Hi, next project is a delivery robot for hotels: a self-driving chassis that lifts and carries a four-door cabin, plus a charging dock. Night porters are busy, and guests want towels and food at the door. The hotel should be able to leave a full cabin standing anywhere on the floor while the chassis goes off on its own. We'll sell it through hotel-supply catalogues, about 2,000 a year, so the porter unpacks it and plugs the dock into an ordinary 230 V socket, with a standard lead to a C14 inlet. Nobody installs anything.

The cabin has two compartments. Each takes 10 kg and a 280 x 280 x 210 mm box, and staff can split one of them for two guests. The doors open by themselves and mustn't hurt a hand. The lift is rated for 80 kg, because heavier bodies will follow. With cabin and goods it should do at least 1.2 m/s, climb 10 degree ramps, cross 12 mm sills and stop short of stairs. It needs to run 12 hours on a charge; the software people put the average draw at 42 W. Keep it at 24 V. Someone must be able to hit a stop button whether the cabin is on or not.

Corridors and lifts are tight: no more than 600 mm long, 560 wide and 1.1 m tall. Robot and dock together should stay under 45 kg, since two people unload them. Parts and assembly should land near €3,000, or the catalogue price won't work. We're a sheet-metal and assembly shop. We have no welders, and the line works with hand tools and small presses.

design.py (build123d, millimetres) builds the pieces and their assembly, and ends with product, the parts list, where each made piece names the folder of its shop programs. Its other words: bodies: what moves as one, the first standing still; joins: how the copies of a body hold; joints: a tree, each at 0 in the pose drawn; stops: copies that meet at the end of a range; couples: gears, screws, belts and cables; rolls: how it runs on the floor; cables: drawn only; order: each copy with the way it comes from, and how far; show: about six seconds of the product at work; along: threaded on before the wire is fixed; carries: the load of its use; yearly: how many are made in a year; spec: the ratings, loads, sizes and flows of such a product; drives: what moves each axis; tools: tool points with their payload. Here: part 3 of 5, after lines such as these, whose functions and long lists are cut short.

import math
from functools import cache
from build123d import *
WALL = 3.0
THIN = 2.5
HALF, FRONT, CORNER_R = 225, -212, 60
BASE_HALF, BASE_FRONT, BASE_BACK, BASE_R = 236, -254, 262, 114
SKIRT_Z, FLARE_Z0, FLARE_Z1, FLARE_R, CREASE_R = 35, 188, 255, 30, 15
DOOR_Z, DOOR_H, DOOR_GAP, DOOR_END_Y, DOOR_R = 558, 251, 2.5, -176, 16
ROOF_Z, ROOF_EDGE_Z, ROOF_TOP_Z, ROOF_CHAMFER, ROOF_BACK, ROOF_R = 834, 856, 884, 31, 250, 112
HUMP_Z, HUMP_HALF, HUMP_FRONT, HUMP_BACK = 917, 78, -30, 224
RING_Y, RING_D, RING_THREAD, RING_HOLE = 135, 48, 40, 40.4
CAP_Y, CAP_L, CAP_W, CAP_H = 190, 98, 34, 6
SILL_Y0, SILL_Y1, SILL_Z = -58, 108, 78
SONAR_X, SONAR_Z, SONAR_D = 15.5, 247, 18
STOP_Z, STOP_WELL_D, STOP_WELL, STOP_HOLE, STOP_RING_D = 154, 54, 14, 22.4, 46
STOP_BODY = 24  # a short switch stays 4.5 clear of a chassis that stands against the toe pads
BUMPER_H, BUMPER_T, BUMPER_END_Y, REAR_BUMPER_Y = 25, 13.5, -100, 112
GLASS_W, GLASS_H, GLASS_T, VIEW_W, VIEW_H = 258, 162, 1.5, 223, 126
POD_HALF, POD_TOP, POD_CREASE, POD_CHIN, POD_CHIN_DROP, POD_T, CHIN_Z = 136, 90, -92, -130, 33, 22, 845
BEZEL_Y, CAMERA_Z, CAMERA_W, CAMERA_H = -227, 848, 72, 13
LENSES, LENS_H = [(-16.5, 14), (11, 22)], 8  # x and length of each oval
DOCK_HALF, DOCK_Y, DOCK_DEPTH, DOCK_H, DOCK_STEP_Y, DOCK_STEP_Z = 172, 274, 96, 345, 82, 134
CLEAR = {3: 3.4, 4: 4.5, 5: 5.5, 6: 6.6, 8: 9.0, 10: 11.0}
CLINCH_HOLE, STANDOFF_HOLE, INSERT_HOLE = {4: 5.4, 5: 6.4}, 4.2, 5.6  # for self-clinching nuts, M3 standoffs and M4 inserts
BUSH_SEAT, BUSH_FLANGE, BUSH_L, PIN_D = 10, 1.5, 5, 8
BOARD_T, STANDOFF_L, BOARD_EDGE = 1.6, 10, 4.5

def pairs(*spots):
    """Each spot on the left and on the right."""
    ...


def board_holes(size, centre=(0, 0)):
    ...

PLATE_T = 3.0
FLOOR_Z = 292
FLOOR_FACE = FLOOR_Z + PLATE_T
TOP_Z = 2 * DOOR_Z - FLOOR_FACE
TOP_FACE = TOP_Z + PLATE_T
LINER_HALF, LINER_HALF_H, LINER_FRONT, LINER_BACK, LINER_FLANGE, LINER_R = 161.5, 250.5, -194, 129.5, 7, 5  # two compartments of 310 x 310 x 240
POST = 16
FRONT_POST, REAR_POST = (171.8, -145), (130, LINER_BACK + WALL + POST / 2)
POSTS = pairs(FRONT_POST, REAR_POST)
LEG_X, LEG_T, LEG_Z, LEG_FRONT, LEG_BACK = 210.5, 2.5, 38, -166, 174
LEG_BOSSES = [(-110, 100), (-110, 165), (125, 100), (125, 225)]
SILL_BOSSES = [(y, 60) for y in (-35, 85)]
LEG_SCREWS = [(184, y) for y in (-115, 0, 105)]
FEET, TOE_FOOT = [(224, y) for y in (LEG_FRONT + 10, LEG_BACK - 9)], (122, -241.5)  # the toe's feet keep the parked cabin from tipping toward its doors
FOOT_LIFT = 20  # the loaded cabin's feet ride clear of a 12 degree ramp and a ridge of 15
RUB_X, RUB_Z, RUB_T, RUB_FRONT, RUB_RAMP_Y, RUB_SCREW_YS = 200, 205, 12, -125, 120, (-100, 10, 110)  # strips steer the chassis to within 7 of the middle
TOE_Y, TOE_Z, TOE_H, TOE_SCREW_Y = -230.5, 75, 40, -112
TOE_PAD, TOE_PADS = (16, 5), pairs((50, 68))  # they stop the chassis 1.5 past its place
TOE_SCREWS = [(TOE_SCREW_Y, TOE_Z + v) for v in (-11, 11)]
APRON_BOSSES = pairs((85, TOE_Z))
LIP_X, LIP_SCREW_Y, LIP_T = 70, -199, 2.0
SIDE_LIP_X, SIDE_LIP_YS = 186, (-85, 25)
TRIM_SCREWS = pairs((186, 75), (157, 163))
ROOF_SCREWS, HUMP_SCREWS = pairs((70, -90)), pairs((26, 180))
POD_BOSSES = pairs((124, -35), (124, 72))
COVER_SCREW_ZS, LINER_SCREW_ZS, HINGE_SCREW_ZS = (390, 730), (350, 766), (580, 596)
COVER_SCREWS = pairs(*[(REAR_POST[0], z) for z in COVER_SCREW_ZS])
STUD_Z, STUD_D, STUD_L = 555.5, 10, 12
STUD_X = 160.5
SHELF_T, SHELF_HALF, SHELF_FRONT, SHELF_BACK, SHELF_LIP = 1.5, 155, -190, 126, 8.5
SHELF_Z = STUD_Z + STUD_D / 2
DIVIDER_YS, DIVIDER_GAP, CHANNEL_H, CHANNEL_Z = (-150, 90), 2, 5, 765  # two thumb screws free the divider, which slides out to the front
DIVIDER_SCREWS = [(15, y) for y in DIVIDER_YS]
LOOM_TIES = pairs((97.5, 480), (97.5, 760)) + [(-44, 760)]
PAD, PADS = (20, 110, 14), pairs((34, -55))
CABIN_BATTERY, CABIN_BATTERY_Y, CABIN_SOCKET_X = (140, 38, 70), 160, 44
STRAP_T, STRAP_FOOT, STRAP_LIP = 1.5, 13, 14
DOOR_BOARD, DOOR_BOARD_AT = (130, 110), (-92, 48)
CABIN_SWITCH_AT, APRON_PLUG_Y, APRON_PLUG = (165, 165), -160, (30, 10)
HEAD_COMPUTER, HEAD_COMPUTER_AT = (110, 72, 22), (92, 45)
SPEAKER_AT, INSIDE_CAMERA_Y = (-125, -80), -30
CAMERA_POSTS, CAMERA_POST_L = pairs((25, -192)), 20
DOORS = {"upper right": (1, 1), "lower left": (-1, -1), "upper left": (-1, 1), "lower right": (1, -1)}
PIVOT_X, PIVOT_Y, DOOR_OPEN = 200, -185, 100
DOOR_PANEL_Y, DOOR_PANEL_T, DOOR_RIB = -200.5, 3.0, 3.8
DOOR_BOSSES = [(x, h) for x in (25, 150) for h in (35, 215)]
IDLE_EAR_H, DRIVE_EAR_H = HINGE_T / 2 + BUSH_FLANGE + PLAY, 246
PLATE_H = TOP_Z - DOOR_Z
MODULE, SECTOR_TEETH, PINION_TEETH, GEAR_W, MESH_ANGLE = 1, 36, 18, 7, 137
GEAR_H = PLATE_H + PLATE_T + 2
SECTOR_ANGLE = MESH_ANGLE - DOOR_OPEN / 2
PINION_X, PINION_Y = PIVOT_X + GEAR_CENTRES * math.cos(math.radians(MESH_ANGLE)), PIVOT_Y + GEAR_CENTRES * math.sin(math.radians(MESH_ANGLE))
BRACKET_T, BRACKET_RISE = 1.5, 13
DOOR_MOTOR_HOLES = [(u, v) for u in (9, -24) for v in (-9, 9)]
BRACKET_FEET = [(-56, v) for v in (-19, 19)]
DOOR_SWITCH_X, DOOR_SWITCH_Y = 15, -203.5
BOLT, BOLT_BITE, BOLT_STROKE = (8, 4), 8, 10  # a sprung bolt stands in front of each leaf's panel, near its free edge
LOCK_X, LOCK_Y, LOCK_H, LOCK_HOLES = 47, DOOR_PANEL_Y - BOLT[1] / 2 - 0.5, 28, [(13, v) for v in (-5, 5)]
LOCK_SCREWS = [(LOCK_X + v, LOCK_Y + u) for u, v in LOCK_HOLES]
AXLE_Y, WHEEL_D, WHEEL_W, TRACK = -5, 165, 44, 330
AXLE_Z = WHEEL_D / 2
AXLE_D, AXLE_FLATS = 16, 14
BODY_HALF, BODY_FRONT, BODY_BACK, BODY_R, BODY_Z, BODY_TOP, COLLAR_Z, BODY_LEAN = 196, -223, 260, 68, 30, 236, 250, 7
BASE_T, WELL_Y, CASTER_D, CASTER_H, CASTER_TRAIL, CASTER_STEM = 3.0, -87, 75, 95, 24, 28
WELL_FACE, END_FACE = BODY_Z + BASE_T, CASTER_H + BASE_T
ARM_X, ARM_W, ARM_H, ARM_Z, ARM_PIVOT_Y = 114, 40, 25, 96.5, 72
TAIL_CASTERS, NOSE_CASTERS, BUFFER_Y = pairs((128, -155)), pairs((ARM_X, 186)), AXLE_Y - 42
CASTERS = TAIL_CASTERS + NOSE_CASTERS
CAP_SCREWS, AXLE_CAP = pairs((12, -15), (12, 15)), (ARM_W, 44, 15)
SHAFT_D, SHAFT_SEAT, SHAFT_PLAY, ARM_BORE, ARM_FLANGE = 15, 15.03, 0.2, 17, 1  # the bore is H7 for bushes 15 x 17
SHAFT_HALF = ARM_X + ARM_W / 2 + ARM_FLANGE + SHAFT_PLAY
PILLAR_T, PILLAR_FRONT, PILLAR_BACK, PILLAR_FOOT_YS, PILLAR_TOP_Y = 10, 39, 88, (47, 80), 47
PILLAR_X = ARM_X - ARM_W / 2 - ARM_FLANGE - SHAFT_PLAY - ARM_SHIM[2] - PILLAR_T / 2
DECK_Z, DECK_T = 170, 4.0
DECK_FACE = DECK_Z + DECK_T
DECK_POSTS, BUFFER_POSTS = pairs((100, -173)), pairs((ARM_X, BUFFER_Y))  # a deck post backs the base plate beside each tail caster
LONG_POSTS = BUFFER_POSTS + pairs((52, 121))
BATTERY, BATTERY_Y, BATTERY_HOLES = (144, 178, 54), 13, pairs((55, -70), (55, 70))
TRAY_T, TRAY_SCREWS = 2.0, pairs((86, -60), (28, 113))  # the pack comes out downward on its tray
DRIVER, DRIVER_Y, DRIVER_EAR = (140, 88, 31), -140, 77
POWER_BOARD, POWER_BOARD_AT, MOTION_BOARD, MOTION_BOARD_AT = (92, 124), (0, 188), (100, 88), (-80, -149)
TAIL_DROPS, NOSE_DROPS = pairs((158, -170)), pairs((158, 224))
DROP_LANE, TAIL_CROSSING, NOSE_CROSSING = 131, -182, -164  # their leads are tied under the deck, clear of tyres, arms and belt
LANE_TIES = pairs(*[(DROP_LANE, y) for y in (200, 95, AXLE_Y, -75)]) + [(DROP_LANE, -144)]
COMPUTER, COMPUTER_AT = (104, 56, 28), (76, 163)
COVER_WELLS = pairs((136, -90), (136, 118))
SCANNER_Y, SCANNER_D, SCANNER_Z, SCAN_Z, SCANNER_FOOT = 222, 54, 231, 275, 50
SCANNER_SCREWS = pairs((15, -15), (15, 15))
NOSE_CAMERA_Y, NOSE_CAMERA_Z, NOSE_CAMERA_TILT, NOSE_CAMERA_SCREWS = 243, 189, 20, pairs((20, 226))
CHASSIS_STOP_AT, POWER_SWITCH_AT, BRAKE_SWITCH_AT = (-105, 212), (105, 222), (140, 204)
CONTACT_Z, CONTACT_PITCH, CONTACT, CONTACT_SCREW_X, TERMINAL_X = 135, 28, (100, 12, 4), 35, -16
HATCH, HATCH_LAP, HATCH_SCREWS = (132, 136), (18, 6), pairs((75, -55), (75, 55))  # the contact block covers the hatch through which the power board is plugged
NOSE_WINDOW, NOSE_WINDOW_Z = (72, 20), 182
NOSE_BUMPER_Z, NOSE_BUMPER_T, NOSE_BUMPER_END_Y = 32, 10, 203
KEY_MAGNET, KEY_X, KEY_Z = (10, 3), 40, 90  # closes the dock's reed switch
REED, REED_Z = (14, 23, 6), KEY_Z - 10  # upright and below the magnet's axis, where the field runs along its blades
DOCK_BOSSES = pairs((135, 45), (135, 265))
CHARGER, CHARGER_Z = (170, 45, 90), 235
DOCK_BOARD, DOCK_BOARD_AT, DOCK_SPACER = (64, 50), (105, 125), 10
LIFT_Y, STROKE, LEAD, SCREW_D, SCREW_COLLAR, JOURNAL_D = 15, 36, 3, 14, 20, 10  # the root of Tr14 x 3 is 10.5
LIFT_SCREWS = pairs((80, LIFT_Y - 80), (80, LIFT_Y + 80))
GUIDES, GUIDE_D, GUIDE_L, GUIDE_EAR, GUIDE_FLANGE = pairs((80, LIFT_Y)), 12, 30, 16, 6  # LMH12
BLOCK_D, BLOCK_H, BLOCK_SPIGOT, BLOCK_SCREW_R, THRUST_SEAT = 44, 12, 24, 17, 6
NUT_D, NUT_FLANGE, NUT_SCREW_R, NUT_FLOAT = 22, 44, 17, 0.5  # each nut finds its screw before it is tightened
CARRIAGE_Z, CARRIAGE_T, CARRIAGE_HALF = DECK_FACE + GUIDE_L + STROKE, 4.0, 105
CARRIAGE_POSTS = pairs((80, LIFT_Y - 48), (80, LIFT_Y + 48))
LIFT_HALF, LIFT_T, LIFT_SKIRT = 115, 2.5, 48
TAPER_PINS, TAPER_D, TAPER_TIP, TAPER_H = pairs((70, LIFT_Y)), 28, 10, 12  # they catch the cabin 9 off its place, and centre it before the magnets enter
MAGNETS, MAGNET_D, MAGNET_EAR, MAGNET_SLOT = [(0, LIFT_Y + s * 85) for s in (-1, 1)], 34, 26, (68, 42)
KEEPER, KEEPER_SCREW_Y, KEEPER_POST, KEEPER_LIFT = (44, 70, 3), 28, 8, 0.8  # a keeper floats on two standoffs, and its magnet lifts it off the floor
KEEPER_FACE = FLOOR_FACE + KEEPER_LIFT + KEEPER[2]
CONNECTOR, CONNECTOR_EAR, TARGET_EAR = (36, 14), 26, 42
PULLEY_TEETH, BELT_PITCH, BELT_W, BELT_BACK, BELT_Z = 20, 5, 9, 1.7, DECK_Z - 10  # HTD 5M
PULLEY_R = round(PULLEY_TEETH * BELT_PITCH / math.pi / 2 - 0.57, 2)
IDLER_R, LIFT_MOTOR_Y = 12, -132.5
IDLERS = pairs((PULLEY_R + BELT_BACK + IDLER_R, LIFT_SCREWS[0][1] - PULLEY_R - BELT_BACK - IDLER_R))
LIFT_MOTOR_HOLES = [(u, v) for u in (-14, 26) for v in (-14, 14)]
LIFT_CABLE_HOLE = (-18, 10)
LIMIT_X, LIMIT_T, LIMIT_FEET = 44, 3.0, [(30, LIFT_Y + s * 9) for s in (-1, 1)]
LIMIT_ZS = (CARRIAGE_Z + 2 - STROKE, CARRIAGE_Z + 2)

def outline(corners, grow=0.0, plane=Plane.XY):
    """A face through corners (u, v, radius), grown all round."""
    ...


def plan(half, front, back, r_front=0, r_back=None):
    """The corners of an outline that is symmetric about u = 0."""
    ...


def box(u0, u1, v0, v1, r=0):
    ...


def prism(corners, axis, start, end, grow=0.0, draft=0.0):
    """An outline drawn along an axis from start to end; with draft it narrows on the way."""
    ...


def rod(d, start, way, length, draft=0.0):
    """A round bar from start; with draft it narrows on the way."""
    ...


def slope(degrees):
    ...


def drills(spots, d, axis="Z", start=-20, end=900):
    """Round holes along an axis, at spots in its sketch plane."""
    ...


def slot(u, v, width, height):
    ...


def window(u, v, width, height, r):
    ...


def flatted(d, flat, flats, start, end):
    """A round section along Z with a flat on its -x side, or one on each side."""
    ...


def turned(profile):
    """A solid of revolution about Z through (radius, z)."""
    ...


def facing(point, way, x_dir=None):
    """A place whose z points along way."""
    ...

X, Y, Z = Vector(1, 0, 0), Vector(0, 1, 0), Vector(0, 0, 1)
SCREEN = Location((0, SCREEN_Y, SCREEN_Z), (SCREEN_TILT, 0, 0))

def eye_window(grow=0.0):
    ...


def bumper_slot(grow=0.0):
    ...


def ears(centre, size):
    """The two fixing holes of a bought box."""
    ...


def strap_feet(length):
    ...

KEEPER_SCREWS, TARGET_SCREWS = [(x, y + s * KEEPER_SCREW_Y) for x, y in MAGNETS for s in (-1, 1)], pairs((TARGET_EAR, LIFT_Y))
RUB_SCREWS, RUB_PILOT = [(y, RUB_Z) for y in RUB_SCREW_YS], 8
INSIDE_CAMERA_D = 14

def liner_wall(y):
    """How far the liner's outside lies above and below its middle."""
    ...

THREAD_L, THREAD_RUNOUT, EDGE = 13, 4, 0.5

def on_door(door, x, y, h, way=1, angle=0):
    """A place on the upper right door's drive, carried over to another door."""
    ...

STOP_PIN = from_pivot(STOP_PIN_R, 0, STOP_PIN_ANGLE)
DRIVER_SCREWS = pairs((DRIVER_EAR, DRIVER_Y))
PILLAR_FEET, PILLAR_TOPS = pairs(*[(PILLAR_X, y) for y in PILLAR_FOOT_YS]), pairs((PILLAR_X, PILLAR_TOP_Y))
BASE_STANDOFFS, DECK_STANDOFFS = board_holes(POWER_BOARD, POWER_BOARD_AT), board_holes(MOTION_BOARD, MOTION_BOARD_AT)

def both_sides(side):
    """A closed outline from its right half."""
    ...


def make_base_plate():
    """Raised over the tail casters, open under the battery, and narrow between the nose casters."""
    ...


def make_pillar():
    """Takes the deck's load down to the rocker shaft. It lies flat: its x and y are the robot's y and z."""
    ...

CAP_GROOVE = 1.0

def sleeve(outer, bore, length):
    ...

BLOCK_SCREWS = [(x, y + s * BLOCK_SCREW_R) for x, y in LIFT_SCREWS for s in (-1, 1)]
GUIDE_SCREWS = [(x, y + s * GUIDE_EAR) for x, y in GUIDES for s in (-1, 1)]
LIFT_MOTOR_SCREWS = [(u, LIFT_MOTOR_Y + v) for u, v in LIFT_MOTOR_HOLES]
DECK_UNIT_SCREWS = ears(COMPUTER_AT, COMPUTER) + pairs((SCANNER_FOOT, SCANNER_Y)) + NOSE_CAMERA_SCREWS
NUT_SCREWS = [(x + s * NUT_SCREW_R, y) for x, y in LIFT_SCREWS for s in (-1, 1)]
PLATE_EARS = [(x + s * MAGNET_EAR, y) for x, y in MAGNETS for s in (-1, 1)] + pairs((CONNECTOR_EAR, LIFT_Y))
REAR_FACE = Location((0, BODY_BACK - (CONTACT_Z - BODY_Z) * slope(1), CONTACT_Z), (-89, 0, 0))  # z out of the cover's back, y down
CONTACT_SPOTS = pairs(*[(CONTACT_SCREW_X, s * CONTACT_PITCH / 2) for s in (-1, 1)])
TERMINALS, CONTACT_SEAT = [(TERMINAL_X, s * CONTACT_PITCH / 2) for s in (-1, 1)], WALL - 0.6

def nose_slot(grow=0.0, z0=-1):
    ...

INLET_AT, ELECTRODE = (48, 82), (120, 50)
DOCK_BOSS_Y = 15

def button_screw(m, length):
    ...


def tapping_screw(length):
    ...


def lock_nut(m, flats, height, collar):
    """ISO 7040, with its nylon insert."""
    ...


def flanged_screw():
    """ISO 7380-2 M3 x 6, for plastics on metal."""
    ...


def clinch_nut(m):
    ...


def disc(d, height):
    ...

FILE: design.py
# ---- Bought units unless they belong to the skin
def make_hub_stator():
    """z is the wheel's axis, outward; the origin is the wheel's middle."""
    inner = ARM_X - ARM_W / 2 - 2 - TRACK / 2
    with BuildPart() as stator:
        add(turned([(4, inner), (AXLE_D / 2, inner), (AXLE_D / 2, -28), (10, -28), (10, -14), (52.5, -14), (52.5, 14), (10, 14), (10, 19), (0, 19), (0, -30), (4, -30)]))
        add([prism(box(s * AXLE_FLATS / 2, s * 12, -12, 12), "Z", inner - 1, -28) for s in (-1, 1)], mode=Mode.SUBTRACT)
    return stator.part


def make_hub_rotor():
    half = WHEEL_W / 2
    with BuildPart() as rotor:
        add(turned([(10.03, -half), (20, -half), (24, 3 - half), (58, 3 - half), (60, -half), (64, -half), (64, half), (60, half), (56, half - 3), (26, half - 3), (22, half), (0, half),
                    (0, 19.1), (10.03, 19.1), (10.03, 15), (53, 15), (53, -15), (10.03, -15)]))
        with Locations(Plane.XY.offset(3 - half)), PolarLocations(48, 6):
            Cylinder(3.5, 4)  # the cover's screw heads
    return rotor.part


def make_tyre():
    r, half = WHEEL_D / 2, WHEEL_W / 2
    tread = [point for z in (-8, 8) for point in ((r, z - 1.5), (r - 2.5, z - 1), (r - 2.5, z + 1), (r, z + 1.5))]
    return turned([(64, -half), (r, -half, 8), *tread, (r, half, 8), (64, half)])


def make_caster_stem():
    top = CASTER_H + CASTER_STEM
    return turned([(0, 78), (10, 78), (10, 80), (6, 80), (6, 86), (23, 86), (23, 91), (17, CASTER_H), (5, CASTER_H), (5, top), (0, top)])


def make_caster_fork():
    r = CASTER_D / 2
    with BuildPart() as fork:
        add(turned([(6.04, 80.05), (24, 80.05), (24, 85.95), (6.04, 85.95)]))
        add([prism([(-17, 81), (CASTER_TRAIL - 8, r - 9, 7), (CASTER_TRAIL + 10, r - 9, 8), (17, 81)], "X", s * 13, s * 15.5) for s in (-1, 1)])
        add(rod(8, (-18, CASTER_TRAIL, r), X, 36))
    return fork.part


def make_caster_wheel():
    r = CASTER_D / 2
    return turned([(4.04, -12.8), (11, -12.8), (12, -7), (28, -7), (29, -12), (r, -12, 5), (r, 12, 5), (29, 12), (28, 7), (12, 7), (11, 12.8), (4.04, 12.8)])


def pack(size, holes=()):
    with BuildPart() as body:
        Box(*size, align=(Align.CENTER, Align.CENTER, Align.MIN))
        fillet(body.edges(), 4)
        if holes:
            add(drills(holes, 5, "Z", 0, 8), mode=Mode.SUBTRACT)
    return body.part


def eared_box(size, ear_x, hole, fins=0):
    """A cased unit with a fixing ear at each end."""
    with BuildPart() as body:
        extrude(outline(window(0, 0, *size[:2], 3)), size[2])
        extrude(outline(window(0, 0, 2 * ear_x + 12, min(size[1], 30), 3)), 2)
        add(drills(pairs((ear_x, 0)), hole), mode=Mode.SUBTRACT)
        if fins:
            with Locations((0, 0, size[2])), GridLocations(size[0] / (fins + 1), 1, fins, 1):
                Box(size[0] / (fins + 1) / 2, size[1] + 2, 12, mode=Mode.SUBTRACT)
    return body.part


def make_sensor():
    """A small flange sensor; the origin is under its screw hole."""
    with BuildPart() as sensor:
        extrude(outline(box(-5, 19, -4.5, 4.5, 1.5)), 3)
        extrude(outline(box(5, 19, -4.5, 4.5, 1.5)), 7)
        add(drills([(0, 0)], CLEAR[3]), mode=Mode.SUBTRACT)
    return sensor.part


def make_scanner_base():
    with BuildPart() as base:
        add(turned([(0, 0), (SCANNER_D / 2, 0), (SCANNER_D / 2, SCAN_Z - SCANNER_Z - 12, 2), (0, SCAN_Z - SCANNER_Z - 12)]))
        add(drills(SCANNER_SCREWS, 3, "Z", 0, 7), mode=Mode.SUBTRACT)
    return base.part


def make_scanner_head():
    return turned([(0, -12), (24, -12), (22, 11, 4), (0, 11)])


def make_lead_screw():
    """Its collar stands on the thrust bearing at z = 0."""
    end, journal = BELT_Z - 14 - DECK_FACE - THRUST_SEAT - 9, JOURNAL_D / 2 + 0.005  # 10 m5
    with BuildPart() as spindle:
        add(turned([(0, end), (journal - EDGE, end), (journal, end + EDGE), (journal, 0), (SCREW_COLLAR / 2, 0), (SCREW_COLLAR / 2, 4),
                    (SCREW_D / 2, 4), (SCREW_D / 2, 61), (SCREW_D / 2 - 1.5, 62), (0, 62)]))
        add(prism(box(4.5, 9, -9, 9), "Z", end - 1, end + 9), mode=Mode.SUBTRACT)
    return spindle.part


def make_lead_nut():
    bore = SCREW_D / 2 + 0.04
    with BuildPart() as body:
        add(turned([(bore, -6), (NUT_FLANGE / 2, -6), (NUT_FLANGE / 2, 0), (NUT_D / 2, 0), (NUT_D / 2, 12), (bore, 12)]))
        add(drills(pairs((NUT_SCREW_R, 0)), 4), mode=Mode.SUBTRACT)
    return body.part


def make_guide_bush():
    with BuildPart() as bush:
        add(turned([(6.02, 0), (10.5, 0), (10.5, GUIDE_L), (6.02, GUIDE_L)]))
        extrude(outline(slot(0, 0, 27, 2 * GUIDE_EAR + 10)), GUIDE_FLANGE)
        add(drills([(0, s * GUIDE_EAR) for s in (-1, 1)], CLEAR[4]) + drills([(0, 0)], GUIDE_D + 0.04), mode=Mode.SUBTRACT)
    return bush.part


def make_pulley():
    """The origin is the belt's middle; the hub hangs below, with its set screw along x."""
    with BuildPart() as pulley:
        with BuildSketch():
            Circle(PULLEY_R)
            with PolarLocations(PULLEY_R - 0.6, PULLEY_TEETH):
                Circle(1.55, mode=Mode.SUBTRACT)
        extrude(amount=5.5, both=True)
        add([rod(36, (0, 0, z), Z, 1) for z in (-6.5, 5.5)] + [rod(22, (0, 0, -14), Z, 7.5), rod(12.8, (0, 0, 6.5), Z, 3.3)])
        add([rod(JOURNAL_D + 0.02, (0, 0, -15), Z, 30), rod(4, (0, 0, -10), X, 12)], mode=Mode.SUBTRACT)
    return pulley.part


def make_belt():
    """Its back only."""
    (x0, y0), _, _, (x1, y1) = LIFT_SCREWS
    r, bend = PULLEY_R, IDLER_R + BELT_BACK
    inside = [(x0 - r, y0 - r, r), (-r, y0 - r, bend), (-r, LIFT_MOTOR_Y - r, r), (r, LIFT_MOTOR_Y - r, r), (r, y0 - r, bend), (x1 + r, y0 - r, r), (x1 + r, y1 + r, r), (x0 - r, y1 + r, r)]
    with BuildPart() as belt:
        extrude(outline(inside, BELT_BACK), BELT_W / 2, both=True)
        extrude(outline(inside), BELT_W, both=True, mode=Mode.SUBTRACT)
    return belt.part


def make_idler_stud():
    gap = DECK_Z - BELT_Z
    return turned([(0, -8), (6, -8), (6, -6.05), (4, -6.05), (4, 6.05), (6, 6.05), (6, gap), (3, gap), (3, gap + 13), (0, gap + 13)])


def gearmotor(gearbox, holes, m, shaft_d, can):
    """A worm gearmotor that lies on z = 0; its output shaft leaves downward at the origin. can: diameter, from x, to x."""
    x0, x1, half, height = gearbox
    with BuildPart() as motor:
        extrude(outline(box(x0, x1, -half, half, 4)), height)
        add(rod(can[0], (can[1], 0, can[0] / 2 + 0.3), (can[2] - can[1], 0, 0), abs(can[2] - can[1])))
        add(drills(holes, m, "Z", 0, 2.2 * m) + drills([(0, 0)], shaft_d + 0.06, "Z", 0, height - 3), mode=Mode.SUBTRACT)
    return motor.part


def make_lift_motor():
    return gearmotor((-22, 38, 21, 40), LIFT_MOTOR_HOLES, 4, JOURNAL_D, (38, 38, 128))


def make_lift_motor_shaft():
    end = BELT_Z - 14 - DECK_FACE
    with BuildPart() as shaft:
        add(rod(JOURNAL_D, (0, 0, end), Z, 36.9 - end))
        add(prism(box(4.5, 9, -9, 9), "Z", end - 1, end + 9), mode=Mode.SUBTRACT)
    return shaft.part


def make_door_motor():
    return gearmotor((-31, 15, 16, 22), DOOR_MOTOR_HOLES, 3, 6, (24.4, -31, -76))


def make_door_motor_shaft():
    with BuildPart() as shaft:
        add([flatted(6, 2.5, 1, -BRACKET_RISE - 2.5, -2), rod(6, (0, 0, -2), Z, 20.9)])
    return shaft.part


def flanged(body, ear):
    """A unit that hangs under the lift plate, whose top is z = 0, on two tapped ears."""
    with BuildPart() as unit:
        add(body)
        add(prism(slot(0, 0, 2 * ear + 12, 14), "Z", -LIFT_T - 6, -LIFT_T))
        add(drills(pairs((ear, 0)), 4), mode=Mode.SUBTRACT)
    return unit.part


def make_holding_magnet():
    r, pole = MAGNET_D / 2, PLATE_T + KEEPER_LIFT
    return flanged(turned([(0, -17), (r, -17), (r, pole - 2), (r - 2, pole), (0, pole)]), MAGNET_EAR)


def make_spring_pins():
    with BuildPart() as block:
        add(prism(window(0, 0, *CONNECTOR, 2), "Z", -14, 0.5))
        with Locations((0, 0, PLATE_T / 2)), GridLocations(5.5, 6, 6, 2):
            Cylinder(1.2, PLATE_T)
    return flanged(block.part, CONNECTOR_EAR)


def make_target_pads():
    with BuildPart() as block:
        add([prism(window(0, 0, 60, 24, 3), "Z", 0, 8), prism(slot(0, 0, 2 * TARGET_EAR + 12, 14), "Z", 0, 5)])
        add(drills(pairs((TARGET_EAR, 0)), 3), mode=Mode.SUBTRACT)
    return block.part


def make_foot():
    return turned([(0, 0), (9.5, 0), (9.5, 6), (6, 9), (6, LEG_Z - FOOT_LIFT), (3, LEG_Z - FOOT_LIFT), (3, LEG_Z - FOOT_LIFT + 11), (0, LEG_Z - FOOT_LIFT + 11)])


def make_stop_switch():
    ring = STOP_RING_D / 2
    return turned([(0, -STOP_BODY), (10, -STOP_BODY), (10, -12), (11, -12), (11, 0), (ring, 0), (ring, 9), (ring - 2, 9), (18, 5), (0, 5)])


def make_stop_button():
    return turned([(0, 5), (8, 5), (8, 8), (16.5, 8), (16.5, 13, 3), (0, STOP_WELL)])


def make_ring_switch():
    return turned([(0, -20), (RING_THREAD / 2, -20), (RING_THREAD / 2, 0), (RING_D / 2, 0), (RING_D / 2 - 1, 1.5), (14, 1.5), (14, -3), (0, -3)])


def make_ring_light():
    return turned([(8, -3), (14, -3), (14, 1.8, 0.8), (8, 1.8)])


def make_ring_button():
    return turned([(0, -3), (8, -3), (8, 1.2, 0.8), (0, 0.8)])


def make_rocker_switch():
    with BuildPart() as switch:
        add([prism(window(0, 0, 19, 12.7, 0), "Z", -11, 0), prism(window(0, 0, 21, 15, 0), "Z", 0, 2), prism(window(0, 0, 7.8, 4.8, 0), "Z", -17, -11)])
        add(prism([(-8.3, 2), (8.3, 2), (8.3, 5), (0, 3), (-8.3, 3)], "Y", -5, 5))
    return switch.part


def make_apron_plug():
    """Its flange lies on the floor at z = 0; the apron's half is plugged from below."""
    with BuildPart() as plug:
        add([prism(window(0, 0, *APRON_PLUG, 0), "Z", -PLATE_T - 14, 8), prism(window(0, 0, *APRON_PLUG, 0), "Z", 0, 1.5, 2)])
        add(prism(both_sides([(APRON_PLUG[0] / 2, -PLATE_T - 3, 0), (APRON_PLUG[0] / 2 + 0.6, -PLATE_T - 0.1, 0)]), "Y", -2, 2))
    return plug.part


BOLT_COLLAR_Z = 4

def make_lock():
    """It stands on the plate at z = 0; the bolt's collar runs between the ends of its room."""
    with BuildPart() as lock:
        add([prism(box(-5, 9, -10, 10, 1), "Z", 0, LOCK_H), prism(box(5, 17, -10, 10, 1), "Z", 0, 2)])
        add([prism(window(0, 0, *BOLT[::-1], 0), "Z", -1, BOLT_COLLAR_Z, 0.05), prism(window(0, 0, *BOLT[::-1], 0), "Z", BOLT_COLLAR_Z, BOLT_COLLAR_Z + 8 + BOLT_STROKE, 1.05)], mode=Mode.SUBTRACT)
        add(drills(LOCK_HOLES, CLEAR[3]), mode=Mode.SUBTRACT)
    return lock.part


def make_lock_bolt():
    with BuildPart() as bolt:
        add(prism(window(0, 0, *BOLT[::-1], 0), "Z", DOOR_H - BOLT_BITE - PLATE_H - PLATE_T, BOLT_COLLAR_Z))
        chamfer(bolt.edges().group_by(Axis.Z)[0], 1)
        add(prism(window(0, 0, *BOLT[::-1], 0), "Z", BOLT_COLLAR_Z, BOLT_COLLAR_Z + 8, 1))
    return bolt.part


def make_sonar():
    return turned([(0, -19), (SONAR_D / 2, -19), (SONAR_D / 2, 0, 1), (0, 0)])


def make_screen_glass():
    with BuildPart() as glass:
        add(prism(window(0, 0, GLASS_W, GLASS_H, 4), "Z", -GLASS_T, 0))
        add(prism(window(0, 0, VIEW_W, VIEW_H, 0), "Z", -GLASS_T, 0), mode=Mode.SUBTRACT)
    return glass.part


def make_screen_panel():
    with BuildPart() as panel:
        add([prism(window(0, 0, VIEW_W, VIEW_H, 0), "Z", -GLASS_T, 0), prism(window(0, 0, 232, 142, 2), "Z", -7, -GLASS_T), prism(window(0, 20, 90, 40, 2), "Z", -11, -7)])
    return panel.part


def make_depth_camera():
    """Origin: on its two posts."""
    y, z = CAMERA_POSTS[0][1], TOP_Z + CAMERA_POST_L
    with BuildPart() as camera:
        add([prism(window(0, CAMERA_Z - z, 66, 12, 3), "Y", BEZEL_Y + 4.5 - y, -6), prism(plan(31, -10, 6, 2), "Z", 0, 3)])
        add([prism(slot(x, CAMERA_Z - z, length, LENS_H), "Y", BEZEL_Y + 0.5 - y, BEZEL_Y + 4.5 - y) for x, length in LENSES])
        add(drills([(x, 0) for x, _ in CAMERA_POSTS], CLEAR[3]), mode=Mode.SUBTRACT)
    return camera.part


def make_nose_camera():
    """Origin: on the deck, on the robot's axis."""
    head = Location((0, NOSE_CAMERA_Y, NOSE_CAMERA_Z - DECK_FACE), (-NOSE_CAMERA_TILT, 0, 0))
    with BuildPart() as camera:
        add([prism(plan(27, NOSE_CAMERA_Y - 22, NOSE_CAMERA_Y, 2), "Z", 0, 2), prism(plan(12, NOSE_CAMERA_Y - 8, NOSE_CAMERA_Y), "Z", 2, 14)])
        add([head * part for part in (prism(window(0, 0, 66, 14, 3), "Y", -10, 8), *[prism(slot(x, 0, length, LENS_H), "Y", 8, 10) for x, length in LENSES])])
        add(drills(NOSE_CAMERA_SCREWS, CLEAR[3], "Z", -1, 3), mode=Mode.SUBTRACT)
    return camera.part


def make_chassis_antenna():
    return turned([(0, 0), (4.5, 0), (4.5, 10), (3.5, 45, 2), (0, 45)])


def make_inside_camera():
    with BuildPart() as camera:
        add([prism(window(0, 0, 28, 28, 2), "Z", 0, 7), rod(INSIDE_CAMERA_D, (0, 0, -4), Z, 4)])
    return camera.part


def make_speaker():
    with BuildPart() as speaker:
        add(turned([(0, 8), (20, 0), (25, 0), (25, 5), (15, 13), (15, 22), (0, 22)]))
        add([prism(slot(s * 29, 0, 16, 12), "Z", 0, 2) for s in (-1, 1)])
        add(drills(ears((0, 0), (50,)), CLEAR[3]), mode=Mode.SUBTRACT)
    return speaker.part


def make_antenna():
    return prism(window(0, 0, 15, 80, 1), "Z", -1, 0)


def make_floor_light():
    return prism(box(0, 8, 0, 16, 2), "X", -100, 100)


def make_eye_light():
    return eye_window(-0.1) & prism(box(-60, 60, 200, HUMP_BACK + 7), "Z", 800, 950)


def make_bumper_switch():
    return bumper_slot(-0.05) & prism(box(-300, 300, -300, BUMPER_END_Y - 21), "Z", 2, 17)


def make_nose_switch():
    return nose_slot(-0.05, 2)


def electrode(side):
    """Where a sprung electrode stands in its block, pressed back by the contact that its lower edge meets."""
    face = (REAR_FACE * Location((0, 4.5 - side * CONTACT_PITCH / 2, CONTACT_SEAT + CONTACT[2]))).position.Y
    return Location((0, side * CONTACT_PITCH / 2, DOCK_Y - face - ELECTRODE_TIP - 0.01))


ELECTRODE_TIP = 8.5


def make_electrode_block():
    with BuildPart() as block:
        add([prism(window(0, 0, *ELECTRODE, 4), "Z", -22, 2), prism(window(0, 0, ELECTRODE[0] + 14, ELECTRODE[1] + 14, 6), "Z", -THIN - 3, -THIN)])
        add(rod(6, (0, 0, 2), Z, 1))  # the beacon's lens
        with Locations([electrode(s) for s in (-1, 1)]):
            add(make_electrode(), mode=Mode.SUBTRACT)
    return block.part


def make_electrode():
    with BuildPart() as bar:
        add([prism(slot(0, 0, 90, 9), "Z", -6, ELECTRODE_TIP), prism(slot(0, 0, 94, 13), "Z", -8, -6)])
    return bar.part


def make_charger():
    with BuildPart() as charger:
        add(prism(window(0, 0, CHARGER[0], CHARGER[2], 6), "Y", -CHARGER[1], 0))
        add(drills(pairs((60, 0)), 4, "Y", -9, 0), mode=Mode.SUBTRACT)
    return charger.part


def make_inlet():
    with BuildPart() as inlet:
        add([prism(window(0, 0, 19.8, 27.3, 1.5), "Z", -24, 0), prism(window(0, 0, 24, 31, 2), "Z", 0, 2.5)])
        add(prism([(-8, -12), (3, -12), (8, -7), (8, 7), (3, 12), (-8, 12)], "Z", -14, 3), mode=Mode.SUBTRACT)
    return inlet.part


# ---- Where the copies stand
def at(spots, z, way=1, x_dir=X):
    return [facing((x, y, z), Z * way, x_dir) for x, y in spots]


def on_doors(spots, h, way=1, angle=0):
    return [on_door(door, x, y, h, way, angle) for door in DOORS.values() for x, y in spots]


def inward(spots, x):
    """On both legs, with z toward the middle."""
    return [facing((s * x, y, z), X * -s) for s in (-1, 1) for y, z in spots]


def on_nose(spots, z, way=1):
    return [REAR_FACE * place for place in at(spots, z, way)]


def in_dock(spots, y, way=-1):
    return [DOCK * facing((x, y, z), Y * way, X) for x, z in spots]


def lifted(z=0.0, y=0.0):
    return [Location((0, y, z))]


HERE, SIDES = [Location()], (-1, 1)
LEAVES = [Location((0, 0, DOOR_Z), (0, a, 0)) for a in (0, 180)]
PIVOT, PINION = [(PIVOT_X, PIVOT_Y)], [(PINION_X, PINION_Y)]
MOTOR_H = PLATE_H + PLATE_T + BRACKET_RISE
HUBS = [facing((s * TRACK / 2, AXLE_Y, AXLE_Z), X * s, Z) for s in SIDES]
CAP_Z = AXLE_Z - AXLE_FLATS / 2 + CAP_GROOVE
THRUST_Z = DECK_FACE + THRUST_SEAT
LIFT_MOTOR_AT = [(0, LIFT_MOTOR_Y)]
PULLEYS = LIFT_SCREWS + LIFT_MOTOR_AT
POWER_BOARD_Z, MOTION_BOARD_Z, DOOR_BOARD_Z = (z + STANDOFF_L for z in (BODY_Z, DECK_Z, TOP_Z))
SHAFT_ENDS = [facing((s * SHAFT_HALF, ARM_PIVOT_Y, ARM_Z), X * s) for s in SIDES]
DROPS = at(TAIL_DROPS, DECK_Z, -1, -Y) + at(NOSE_DROPS, DECK_Z, -1, Y)
LOCKS = on_doors([(LOCK_X, LOCK_Y)], PLATE_H + PLATE_T, 1, 90)
FOOT_SPOTS = pairs(*FEET, TOE_FOOT)
STUDS = [facing((s * STUD_X, FRONT_POST[1], STUD_Z), X * -s) for s in SIDES] + [facing((s * REAR_POST[0], LINER_BACK, STUD_Z), -Y) for s in SIDES]
LINER_SCREWS = [facing((x, LINER_BACK, z), -Y) for x, z in pairs(*[(REAR_POST[0], z) for z in LINER_SCREW_ZS])]
DOOR_MAGNET_Y = FRONT + WALL + 3.2
DOOR_MAGNET_H = DOOR_H - DOOR_RIB + (DOOR_MAGNET_Y - FRONT) * slope(1)  # under the skin's rib, 9 from its switch
STOPS = [facing((*CHASSIS_STOP_AT, BODY_TOP), Z), facing((0, BASE_FRONT + STOP_WELL, STOP_Z), -Y)]
RING = at([(0, RING_Y)], HUMP_Z)
DOCK = Location((0, DOCK_Y, 0))
DOCK_FACE = DOCK * facing((0, 0, CONTACT_Z), -Y, X)
DOCK_BOARD_Y = DOCK_STEP_Y - THIN - DOCK_SPACER
INLET_X = DOCK_HALF - (DOCK_DEPTH - INLET_AT[0]) * slope(1)

PLACES = {
    # chassis
    "Base plate": HERE,
    "Board standoff": at(BASE_STANDOFFS, BODY_Z),
    "Base clinch nut": at(TRAY_SCREWS, WELL_FACE) + at(DRIVER_SCREWS, CASTER_H, -1),
    "Caster stem": at(CASTERS, 0),
    "Caster fork": at(CASTERS, 0, 1, -X),
    "Caster wheel": [facing((x, y - CASTER_TRAIL, CASTER_D / 2), X) for x, y in CASTERS],
    "Caster nut": at(TAIL_CASTERS, END_FACE) + at(NOSE_CASTERS, ARM_Z + ARM_H / 2),
    "Pillar": [facing((s * PILLAR_X - PILLAR_T / 2, 0, 0), X, Y) for s in SIDES],
    "Rocker shaft": [facing((-SHAFT_HALF, ARM_PIVOT_Y, ARM_Z), X)],
    "Shaft set screw, thread lock": [facing((s * PILLAR_X, ARM_PIVOT_Y + SHAFT_D / 2 + 6, ARM_Z), Y) for s in SIDES],
    "Arm shim": [facing((s * (PILLAR_X + PILLAR_T / 2), ARM_PIVOT_Y, ARM_Z), X * s) for s in SIDES],
    "Shaft washer": SHAFT_ENDS,
    "Shaft screw, thread lock": [place * Location((0, 0, 1.6)) for place in SHAFT_ENDS],
    "Long post": at(LONG_POSTS, WELL_FACE),
    "Deck post": at(DECK_POSTS, END_FACE),
    "Base screw, thread lock": at(LONG_POSTS + PILLAR_FEET, BODY_Z, -1) + at(DECK_POSTS, CASTER_H, -1),
    "Lower buffer": at(BUFFER_POSTS, WELL_FACE),
    "Upper buffer": at(BUFFER_POSTS, DECK_Z, -1),
    "Swing arm": at(pairs((ARM_X, ARM_PIVOT_Y)), ARM_Z),
    "Arm bush": [facing((s * ARM_X + e * (ARM_W / 2 + ARM_FLANGE), ARM_PIVOT_Y, ARM_Z), X * -e) for s in SIDES for e in SIDES],
    "Hub stator": HUBS,
    "Hub rotor": HUBS,
    "Tyre": HUBS,
    "Axle cap": at(pairs((ARM_X, AXLE_Y)), CAP_Z, -1),
    "Axle screw, thread lock": at([(s * ARM_X + u, AXLE_Y + v) for s in SIDES for u, v in CAP_SCREWS], CAP_Z - AXLE_CAP[2], -1),
    "Main battery": lifted(BODY_Z, BATTERY_Y),
    "Battery tray": lifted(BODY_Z - TRAY_T),
    "Battery screw, thread lock": at([(u, BATTERY_Y + v) for u, v in BATTERY_HOLES], BODY_Z - TRAY_T, -1),
    "Tray screw": at(TRAY_SCREWS, BODY_Z - TRAY_T, -1),
    "Wheel driver": lifted(END_FACE, DRIVER_Y),
    "Driver screw": at(DRIVER_SCREWS, END_FACE + 2),
    "Power board": at([POWER_BOARD_AT], POWER_BOARD_Z),
    "Motion board": at([MOTION_BOARD_AT], MOTION_BOARD_Z),
    "Board screw": at(BASE_STANDOFFS, POWER_BOARD_Z + BOARD_T) + at(DECK_STANDOFFS, MOTION_BOARD_Z + BOARD_T),
    "Drop sensor": DROPS,
    "Drop sensor screw": [place * Location((0, 0, 3)) for place in DROPS],
    "Deck": lifted(DECK_Z),
    "Deck standoff": at(DECK_STANDOFFS, DECK_Z),
    "Deck grommet": at([LIFT_CABLE_HOLE], DECK_FACE),
    "Lead tie": at(LANE_TIES, DECK_Z, -1) + at([(0, TAIL_CROSSING), (0, NOSE_CROSSING)], DECK_Z, -1, Y),
    "Deck screw, thread lock": at(LONG_POSTS + DECK_POSTS + PILLAR_TOPS, DECK_FACE),
    "Navigation computer": at([COMPUTER_AT], DECK_FACE),
    "Chassis antenna": [facing((COMPUTER_AT[0] + COMPUTER[0] / 2, COMPUTER_AT[1] + s * 18, DECK_FACE + 16), X) for s in SIDES],
    "Nose camera": lifted(DECK_FACE),
    "Scanner bracket": lifted(DECK_FACE, SCANNER_Y),
    "Scanner base": lifted(SCANNER_Z, SCANNER_Y),
    "Scanner head": lifted(SCAN_Z, SCANNER_Y),
    "Scanner screw": at([(u, SCANNER_Y + v) for u, v in SCANNER_SCREWS], SCANNER_Z - 2, -1),
    "Deck unit screw": at(DECK_UNIT_SCREWS, DECK_FACE + 2) + at(LIMIT_FEET, DECK_FACE + LIMIT_T),
    "Chassis cover": HERE,
    "Chassis cover screw": at(COVER_WELLS, DECK_FACE + THIN),
    "Chassis bumper": lifted(NOSE_BUMPER_Z),
    "Nose switch": lifted(NOSE_BUMPER_Z),
    "Hatch insert": on_nose(HATCH_SCREWS, -THIN, -1),
    "Contact block": [REAR_FACE],
    "Charging contact": on_nose([(0, y) for _, y in TERMINALS], CONTACT_SEAT),
    "Contact screw": on_nose(CONTACT_SPOTS, 0, -1),
    "Ring terminal": on_nose(TERMINALS, CONTACT_SEAT, -1),
    "Terminal washer": on_nose(TERMINALS, CONTACT_SEAT - 0.8, -1),
    "Terminal screw": on_nose(TERMINALS, CONTACT_SEAT - 1.3, -1),
    "Contact block screw": on_nose(HATCH_SCREWS, WALL),
    "Nose window": on_nose([(0, CONTACT_Z - NOSE_WINDOW_Z)], WALL - 2),
    "Key magnet": on_nose([(KEY_X, CONTACT_Z - KEY_Z)], 0),
    "Docking sensor": on_nose([(0, 0)], -9),
    "Power switch": at([POWER_SWITCH_AT], BODY_TOP),
    "Brake switch": at([BRAKE_SWITCH_AT], BODY_TOP),
    "Stop switch": STOPS,
    "Stop button": STOPS,
    "Stop switch nut": [place * facing((0, 0, -wall), -Z) for place, wall in zip(STOPS, (THIN, WALL))],
    # lift
    "Bearing block": at(LIFT_SCREWS, DECK_FACE),
    "Block screw, thread lock": at(BLOCK_SCREWS, DECK_Z, -1),
    "Radial bearing outer": at(LIFT_SCREWS, DECK_Z),
    "Radial bearing inner": at(LIFT_SCREWS, DECK_Z),
    "Thrust bearing seat": at(LIFT_SCREWS, THRUST_Z),
    "Thrust bearing washer": at(LIFT_SCREWS, THRUST_Z + 4.5),
    "Lead screw": at(LIFT_SCREWS, THRUST_Z + 9),
    "Lead nut": at(LIFT_SCREWS, CARRIAGE_Z),
    "Pulley": at(PULLEYS, BELT_Z),
    "Pulley set screw, thread lock": [facing((x + 10.5, y, BELT_Z - 10), X) for x, y in PULLEYS],
    "Belt": lifted(BELT_Z),
    "Idler stud": at(IDLERS, BELT_Z),
    "Idler roller": at(IDLERS, BELT_Z - 6),
    "Idler nut": at(IDLERS, DECK_FACE),
    "Lift motor": at(LIFT_MOTOR_AT, DECK_FACE),
    "Lift motor shaft": at(LIFT_MOTOR_AT, DECK_FACE),
    "Lift motor screw, thread lock": at(LIFT_MOTOR_SCREWS, DECK_Z, -1),
    "Guide bush": at(GUIDES, DECK_FACE),
    "Guide screw, thread lock": at(GUIDE_SCREWS, DECK_FACE + GUIDE_FLANGE),
    "Guide rod": at(GUIDES, DECK_Z),
    "Stop collar": at(GUIDES, DECK_Z, -1),
    "Collar screw, thread lock": at(GUIDES, DECK_Z - 1.6, -1),
    "Limit bracket": lifted(DECK_FACE),
    "Limit switch": [facing((LIMIT_X, LIFT_Y - 9, z), X, Y) for z in LIMIT_ZS],
    "Limit switch screw": [facing((LIMIT_X + 3, LIFT_Y - 9, z), X) for z in LIMIT_ZS],
    "Limit magnet": [facing((56, LIFT_Y + 5, LIMIT_ZS[1]), -X)],
    "Carriage": lifted(CARRIAGE_Z),
    "Carriage post": at(CARRIAGE_POSTS, CARRIAGE_Z + CARRIAGE_T),
    "Carriage screw, thread lock": at(CARRIAGE_POSTS, CARRIAGE_Z, -1) + at(GUIDES, CARRIAGE_Z + CARRIAGE_T),
    "Lead nut screw, thread lock": at(NUT_SCREWS, CARRIAGE_Z + CARRIAGE_T),
    "Lift plate": lifted(FLOOR_Z),
    "Lift plate screw, thread lock": at(CARRIAGE_POSTS, FLOOR_Z),
    "Taper pin": at(TAPER_PINS, FLOOR_Z),
    "Taper pin screw, thread lock": at(TAPER_PINS, FLOOR_Z - LIFT_T, -1),
    "Holding magnet": at(MAGNETS, FLOOR_Z),
    "Spring pin block": lifted(FLOOR_Z, LIFT_Y),
    "Lift unit screw": at(PLATE_EARS, FLOOR_Z),
    # cabin frame
    "Cabin floor": lifted(FLOOR_Z),
    "Clinch nut": at(pairs(*LEG_SCREWS), FLOOR_FACE),
    "Keeper standoff": at(KEEPER_SCREWS, FLOOR_Z),
    "Keeper": at(MAGNETS, FLOOR_FACE + KEEPER_LIFT),
    "Keeper washer": at(KEEPER_SCREWS, KEEPER_FACE),
    "Keeper screw": at(KEEPER_SCREWS, FLOOR_Z + KEEPER_POST),
    "Target pad block": lifted(FLOOR_FACE, LIFT_Y),
    "Pad block screw": at(TARGET_SCREWS, FLOOR_Z, -1),
    "Apron plug": lifted(FLOOR_FACE, APRON_PLUG_Y),
    "Cabin switch": at([CABIN_SWITCH_AT], FLOOR_Z, -1),
    "Front post": at(pairs(FRONT_POST), FLOOR_FACE),
    "Rear post": at(pairs(REAR_POST), FLOOR_FACE),
    "Floor screw, thread lock": at(POSTS, FLOOR_Z, -1),
    "Top screw, thread lock": at(POSTS, TOP_FACE),
    "Left leg": HERE,
    "Right leg": HERE,
    "Leg screw, thread lock": at(pairs(*LEG_SCREWS), FLOOR_Z - LEG_T, -1),
    "Guide strip": [Location((0, 0, RUB_Z), (0, a, 0)) for a in (180, 0)],
    "Strip screw": [facing((s * (LEG_X + LEG_T), y, z), X * s) for s in SIDES for y, z in RUB_SCREWS],
    "Parking foot": at(FOOT_SPOTS, FOOT_LIFT),
    "Foot nut": at(FOOT_SPOTS, LEG_Z + LEG_T),
    "Toe bar": HERE,
    "Toe pad": [facing((x, TOE_Y + LEG_T, z), -Y) for x, z in TOE_PADS],
    "Toe bar nut": [facing((s * (LEG_X + 2 * LEG_T), y, z), X * s) for s in SIDES for y, z in TOE_SCREWS],
    "Toe bar screw": inward(TOE_SCREWS, LEG_X),
    "Cabin battery": lifted(FLOOR_FACE, CABIN_BATTERY_Y),
    "Cabin battery strap": lifted(FLOOR_FACE, CABIN_BATTERY_Y),
    "Cabin strap screw": at([(x, CABIN_BATTERY_Y) for x in strap_feet(CABIN_BATTERY[0])], FLOOR_FACE + STRAP_T),
    "Liner": lifted(DOOR_Z),
    "Liner pad": at(PADS, FLOOR_FACE),
    "Liner washer": LINER_SCREWS,
    "Liner screw": [place * Location((0, 0, 1.2)) for place in LINER_SCREWS],
    "Divider guide": [Location((0, DIVIDER_YS[0], DOOR_Z + liner_wall(DIVIDER_YS[0]) - WALL), (179, 0, 0)), facing((0, LINER_BACK, CHANNEL_Z), -Y, X)],
    "Loom tie": [facing((x, LINER_BACK + WALL, z), Y, X) for x, z in LOOM_TIES],
    "Door seal": [facing((s * (LINER_HALF + 4), LINER_FRONT, DOOR_Z), -Y, X) for s in SIDES],
    "Inside camera": [Location((0, INSIDE_CAMERA_Y, DOOR_Z + liner_wall(INSIDE_CAMERA_Y)), (-1, 0, 0))],
    "Shelf stud": STUDS,
    "Stud screw": [place * Location((0, 0, STUD_L)) for place in STUDS],
    "Shelf": lifted(SHELF_Z + SHELF_T),
    "Divider": lifted(SHELF_Z + SHELF_T),
    "Shelf nut": at(DIVIDER_SCREWS, SHELF_Z, -1),
    "Divider screw": at(DIVIDER_SCREWS, SHELF_Z + 2 * SHELF_T),
    "Top plate": lifted(TOP_Z),
    "Roof post": at(ROOF_SCREWS, TOP_FACE),
    "Hump post": at(HUMP_SCREWS, TOP_FACE),
    "Hump post screw, thread lock": at(HUMP_SCREWS, TOP_Z, -1),
    "Door board standoff": at(board_holes(DOOR_BOARD, DOOR_BOARD_AT), TOP_Z),
    "Door board": at([DOOR_BOARD_AT], DOOR_BOARD_Z),
    "Door board screw": at(board_holes(DOOR_BOARD, DOOR_BOARD_AT), DOOR_BOARD_Z + BOARD_T),
    "Display computer": at([HEAD_COMPUTER_AT], TOP_FACE),
    "Speaker": at([SPEAKER_AT], TOP_FACE),
    "Head unit screw": at(ears(HEAD_COMPUTER_AT, HEAD_COMPUTER) + ears(SPEAKER_AT, (50,)), TOP_FACE + 2),
    "Camera standoff": at(CAMERA_POSTS, TOP_Z),
    "Depth camera": lifted(TOP_Z + CAMERA_POST_L, CAMERA_POSTS[0][1]),
    "Camera screw": at(CAMERA_POSTS, TOP_Z + CAMERA_POST_L + 3),
    # doors, in the order of DOORS
    "Door skin A": LEAVES,
    "Door skin B": LEAVES,
    "Door panel A": LEAVES,
    "Door panel B": LEAVES,
    "Door screw": [facing((sx * x, DOOR_PANEL_Y + DOOR_PANEL_T, DOOR_Z + sz * h), Y) for sx, sz in DOORS.values() for x, h in DOOR_BOSSES],
    "Door magnet": [facing((sx * (DOOR_SWITCH_X + 12), DOOR_MAGNET_Y, DOOR_Z + sz * DOOR_MAGNET_H), (0, slope(1), -sz)) for sx, sz in DOORS.values()],
    "Ear bush": on_doors(PIVOT, IDLE_EAR_H - BUSH_FLANGE),
    "Plate bush": on_doors(PIVOT, PLATE_H - BUSH_FLANGE),
    "Pinion bush": on_doors(PINION, PLATE_H + PLATE_T),
    "Hinge pin": on_doors(PIVOT, DRIVE_EAR_H, 1, SECTOR_ANGLE),
    "Ear washer": on_doors(PIVOT, DRIVE_EAR_H - DOOR_PANEL_T, -1),
    "Ear screw, thread lock": on_doors(PIVOT, DRIVE_EAR_H - DOOR_PANEL_T - 1, -1),
    "Door sector": on_doors(PIVOT, GEAR_H, 1, SECTOR_ANGLE),
    "Sector washer": on_doors(PIVOT, GEAR_H + GEAR_W),
    "Sector screw, thread lock": on_doors(PIVOT, GEAR_H + GEAR_W + 1),
    "Door pinion": on_doors(PINION, GEAR_H, 1, MESH_ANGLE + 180),
    "Door motor shaft": on_doors(PINION, MOTOR_H, 1, MESH_ANGLE + 180),
    "Door motor": on_doors(PINION, MOTOR_H),
    "Door motor bracket": on_doors(PINION, PLATE_H + PLATE_T),
    "Door motor screw, thread lock": on_doors([(PINION_X + u, PINION_Y + v) for u, v in DOOR_MOTOR_HOLES], MOTOR_H - BRACKET_T, -1),
    "Bracket screw, thread lock": on_doors([(PINION_X + u, PINION_Y + v) for u, v in BRACKET_FEET], PLATE_H + PLATE_T + BRACKET_T),
    "Door switch": on_doors([(DOOR_SWITCH_X, DOOR_SWITCH_Y)], PLATE_H, -1),
    "Door switch screw": on_doors([(DOOR_SWITCH_X, DOOR_SWITCH_Y)], PLATE_H - 3, -1),
    "Door lock": LOCKS,
    "Lock bolt": LOCKS,
    "Lock screw, thread lock": on_doors(LOCK_SCREWS, PLATE_H + PLATE_T + 2),
    "Left hinge bracket": lifted(DOOR_Z),
    "Right hinge bracket": lifted(DOOR_Z),
    "Middle pin": at(pairs(*PIVOT), DOOR_Z - 8),
    "Stop pin": at(pairs(STOP_PIN), DOOR_Z - 7),
    "Hinge bracket screw, thread lock": [facing((s * FRONT_POST[0], FRONT_POST[1] + POST / 2, z), Y) for s in SIDES for z in HINGE_SCREW_ZS],
    # skin
    "Rear cover": HERE,
    "Rear cover screw": [facing((x, REAR_POST[1] + POST / 2 + WALL, z), Y) for x, z in COVER_SCREWS],
    "Apron": HERE,
    "Apron screw": [facing((x, TOE_Y + LEG_T, z), Y) for x, z in APRON_BOSSES],
    "Apron lip screw": at(pairs((LIP_X, LIP_SCREW_Y)), FLOOR_Z - LIP_T, -1),
    "Sonar": [facing((s * SONAR_X, FRONT - 6, SONAR_Z), -Y) for s in SIDES],
    "Floor light": lifted(SKIRT_Z - 9, BASE_FRONT + WALL),
    "Left side panel": HERE,
    "Right side panel": HERE,
    "Left window lining": HERE,
    "Right window lining": HERE,
    "Sill cover": [Location((s * BASE_HALF, (SILL_Y0 + SILL_Y1) / 2, SKIRT_Z), (0, 0, 90 - 90 * s)) for s in SIDES],
    "Side screw": inward(LEG_BOSSES + SILL_BOSSES, LEG_X),
    "Lintel": HERE,
    "Top lip screw": at(pairs((LIP_X, LIP_SCREW_Y), *[(SIDE_LIP_X, y) for y in SIDE_LIP_YS]), TOP_FACE + LIP_T),
    "Roof trim": HERE,
    "Trim screw": at(TRIM_SCREWS, TOP_FACE + THIN),
    "Roof": HERE,
    "Ring switch": RING,
    "Ring light": RING,
    "Ring button": RING,
    "Ring switch nut": at([(0, RING_Y)], HUMP_Z - WALL, -1),
    "Eye light": HERE,
    "Antenna": at(pairs((150, 20)), ROOF_TOP_Z - WALL) + at([(0, 40)], HUMP_Z - WALL),
    "Hump screw": at(HUMP_SCREWS, HUMP_Z),
    "Hump cap": lifted(HUMP_Z, CAP_Y),
    "Pod base": [SCREEN],
    "Screen pod": [SCREEN],
    "Pod screw": [SCREEN * place for place in at(POD_BOSSES, -POD_T - THIN, -1)],
    "Roof screw": at(ROOF_SCREWS, ROOF_TOP_Z + THIN),
    "Screen glass": [SCREEN],
    "Screen panel": [SCREEN],
    "Camera bezel": HERE,
    "Camera window": [facing((0, BEZEL_Y + 2, CAMERA_Z), -Y, X)],

    "Front bumper": lifted(SKIRT_Z),
    "Bumper switch": lifted(SKIRT_Z),
    "Rear bumper": [Location((0, 0, SKIRT_Z + BUMPER_H / 2), (0, a, 0)) for a in (180, 0)],
    # dock
    "Dock shell": [DOCK],
    "Dock back": [DOCK],
    "Dock screw": [DOCK * facing((x, DOCK_BOSS_Y + THIN, z), Y) for x, z in DOCK_BOSSES],
    "Electrode block": [DOCK_FACE],
    "Plus electrode": [DOCK_FACE * electrode(1)],
    "Minus electrode": [DOCK_FACE * electrode(-1)],
    "Charger": [DOCK * Location((0, DOCK_STEP_Y - THIN, CHARGER_Z))],
    "Charger screw": [DOCK * facing((x, DOCK_STEP_Y, z), Y) for x, z in pairs((60, CHARGER_Z))],
    "Dock spacer": in_dock(board_holes(DOCK_BOARD, DOCK_BOARD_AT), DOCK_BOARD_Y, 1),
    "Dock board": in_dock([DOCK_BOARD_AT], DOCK_BOARD_Y),
    "Dock board screw": in_dock(board_holes(DOCK_BOARD, DOCK_BOARD_AT), DOCK_STEP_Y, 1) + in_dock(board_holes(DOCK_BOARD, DOCK_BOARD_AT), DOCK_BOARD_Y - BOARD_T),
    "Reed switch": in_dock([(KEY_X, REED_Z)], THIN, 1),
    "Mains inlet": [DOCK * Location((-INLET_X, *INLET_AT), (0, 0, 1)) * facing((0, 0, 0), -X, Y)],
}


def copies(name, piece):
    return [place * piece for place in PLACES[name]]


if __name__ == "__main__":
    m3x6, m4x8, m4x10, m4x12, m5x8, m5x12, m6x16 = (button_screw(*size) for size in ((3, 6), (4, 8), (4, 10), (4, 12), (5, 8), (5, 12), (6, 16)))
    tap9, tap13, m3_flanged = tapping_screw(9.5), tapping_screw(13), flanged_screw()
    m6_nut, m4_washer, m6_washer, magnet = lock_nut(6, 10, 5.2, 1.8), sleeve(12, 4.3, 1), sleeve(18, 6.4, 1.6), disc(6, 3)
    standoff, rocker_switch = sleeve(STANDOFF_HOLE, 3, STANDOFF_L), make_rocker_switch()
    assembly = Compound(children=[
        *copies("Base plate", make_base_plate()),  # Base plate
        *copies("Board standoff", standoff),  # Board standoff
        *copies("Base clinch nut", clinch_nut(5)),  # Base clinch nut
        *copies("Caster stem", make_caster_stem()),  # Caster stem
        *copies("Caster fork", make_caster_fork()),  # Caster fork
        *copies("Caster wheel", make_caster_wheel()),  # Caster wheel
        *copies("Caster nut", lock_nut(10, 16, 8.4, 3)),  # Caster nut
        *copies("Pillar", make_pillar()),  # Pillar
